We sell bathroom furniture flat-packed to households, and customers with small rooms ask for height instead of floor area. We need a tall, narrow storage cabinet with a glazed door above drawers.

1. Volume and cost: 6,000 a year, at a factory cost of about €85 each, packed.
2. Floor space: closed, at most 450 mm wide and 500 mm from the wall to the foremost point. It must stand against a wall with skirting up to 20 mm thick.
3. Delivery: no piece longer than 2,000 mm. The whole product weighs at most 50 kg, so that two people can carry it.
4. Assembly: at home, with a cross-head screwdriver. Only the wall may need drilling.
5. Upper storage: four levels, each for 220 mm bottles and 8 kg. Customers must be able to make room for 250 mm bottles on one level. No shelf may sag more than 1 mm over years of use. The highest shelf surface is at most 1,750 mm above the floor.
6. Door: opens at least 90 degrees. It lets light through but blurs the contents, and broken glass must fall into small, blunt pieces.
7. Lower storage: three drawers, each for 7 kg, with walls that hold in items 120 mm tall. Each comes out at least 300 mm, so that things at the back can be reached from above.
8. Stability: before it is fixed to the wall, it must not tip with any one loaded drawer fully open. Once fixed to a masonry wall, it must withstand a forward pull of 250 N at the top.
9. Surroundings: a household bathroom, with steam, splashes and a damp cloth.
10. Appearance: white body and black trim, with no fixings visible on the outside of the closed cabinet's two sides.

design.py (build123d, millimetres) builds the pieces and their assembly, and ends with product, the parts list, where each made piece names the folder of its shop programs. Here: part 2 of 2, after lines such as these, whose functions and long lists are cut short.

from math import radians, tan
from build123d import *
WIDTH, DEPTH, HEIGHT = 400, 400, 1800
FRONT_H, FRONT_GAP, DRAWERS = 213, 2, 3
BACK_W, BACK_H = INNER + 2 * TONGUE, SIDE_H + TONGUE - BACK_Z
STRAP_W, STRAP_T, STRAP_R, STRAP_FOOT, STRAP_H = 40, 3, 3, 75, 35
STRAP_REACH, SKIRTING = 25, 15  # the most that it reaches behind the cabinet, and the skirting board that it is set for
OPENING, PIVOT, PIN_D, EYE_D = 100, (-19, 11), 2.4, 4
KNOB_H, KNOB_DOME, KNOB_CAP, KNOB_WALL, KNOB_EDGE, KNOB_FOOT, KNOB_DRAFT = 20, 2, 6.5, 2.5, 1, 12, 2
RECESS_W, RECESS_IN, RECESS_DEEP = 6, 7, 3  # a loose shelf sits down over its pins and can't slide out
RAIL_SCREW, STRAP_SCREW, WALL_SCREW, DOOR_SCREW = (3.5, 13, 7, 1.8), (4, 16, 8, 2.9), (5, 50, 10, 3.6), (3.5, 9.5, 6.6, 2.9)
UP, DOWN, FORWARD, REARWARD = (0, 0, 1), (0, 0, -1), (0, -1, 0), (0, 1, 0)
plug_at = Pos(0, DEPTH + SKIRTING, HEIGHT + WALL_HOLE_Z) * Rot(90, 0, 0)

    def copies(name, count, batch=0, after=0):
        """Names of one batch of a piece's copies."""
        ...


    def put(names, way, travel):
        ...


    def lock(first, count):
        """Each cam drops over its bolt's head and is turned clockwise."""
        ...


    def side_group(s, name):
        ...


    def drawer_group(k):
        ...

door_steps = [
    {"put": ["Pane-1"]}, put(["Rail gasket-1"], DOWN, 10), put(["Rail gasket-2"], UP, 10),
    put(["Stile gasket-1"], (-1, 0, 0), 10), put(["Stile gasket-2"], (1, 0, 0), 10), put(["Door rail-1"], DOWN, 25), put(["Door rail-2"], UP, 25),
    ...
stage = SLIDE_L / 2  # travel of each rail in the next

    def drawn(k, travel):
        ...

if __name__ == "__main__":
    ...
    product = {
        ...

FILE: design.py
        "order": [  # the carcass is built lying down and then stood up
            side_group(0, "Left side"), {"put": ["@Left side"]},
            put(["Bottom-1", "Divider-1", "Fixed shelf-1"], (1, 0, 0), 40), put(["Plinth-1"], (1, 0, 0), 25),
            side_group(1, "Right side"), put(["@Right side"], (1, 0, 0), 40), *lock(0, 12),
            put(["Back-1"], UP, BACK_H + 10),
            {"group": "top", "steps": [{"put": ["Top-1"]}, put(copies("Cam bolt", 4, 0, 12) + copies("Dowel", 4, 0, 16), DOWN, 15)]},
            put(["@top"], UP, 40), *lock(12, 4),
            put(copies("Back screw", 4), REARWARD, 25),
            put(["Anti-tip strap-1"], UP, 10), put(copies("Strap washer", 2), UP, 5), put(copies("Strap screw", 2), UP, 20),
            put(["Wall plug-1"], REARWARD, 10), put(["Wall screw-1"], FORWARD, 55),  # the plug is in the wall and the cabinet is moved up to it
            put(copies("Shelf pin", 4, 0), (1, 0, 0), 12), put(copies("Shelf pin", 4, 1), (-1, 0, 0), 12),
            {"put": copies("Loose shelf", 2), "path": [(0, 0, 2 * RECESS_DEEP), (0, -DEPTH, 0)]}, put(["Buffer-1"], FORWARD, 40),
            put(copies("Hinge plate", 3), (-1, 0, 0), 15), put(copies("Plate screw", 6) + copies("Arm screw", 3), (-1, 0, 0), 20),
            *[step for k in range(DRAWERS) for step in (drawer_group(k), put([f"@drawer {k + 1}"], FORWARD, DEPTH))],
            {"group": "door", "steps": door_steps}, put(["@door"], FORWARD, 100)],  # it is hung standing open and the arm screws are tightened
        "show": [{"move": {"door": OPENING}, "seconds": 1.5},
                 {"move": drawn(3, stage), "seconds": 1},
                 {"move": drawn(3, 0) | drawn(2, stage), "seconds": 1},
                 {"move": drawn(2, 0) | drawn(1, stage), "seconds": 1},
                 {"move": drawn(1, 0) | {"door": 0}, "seconds": 1.5}],
        "carries": [*[{"on": [name], "newtons": 100} for name in copies("Loose shelf", 2) + ["Fixed shelf-1", "Divider-1"]],
                    *[{"on": [name], "newtons": 80} for name in copies("Drawer base", DRAWERS)]],
        "spec": {"size": [WIDTH, KNOB_H + DEPTH + SKIRTING - STRAP_T + WALL_SCREW[1], HEIGHT + STRAP_H], "grams": 40000,  # over knobs, strap and wall screw
                 "loads": [{"on": "Anti-tip strap-1", "newtons": 270, "way": REARWARD, "at": plug_at.position}]},  # the wall's pull
    }
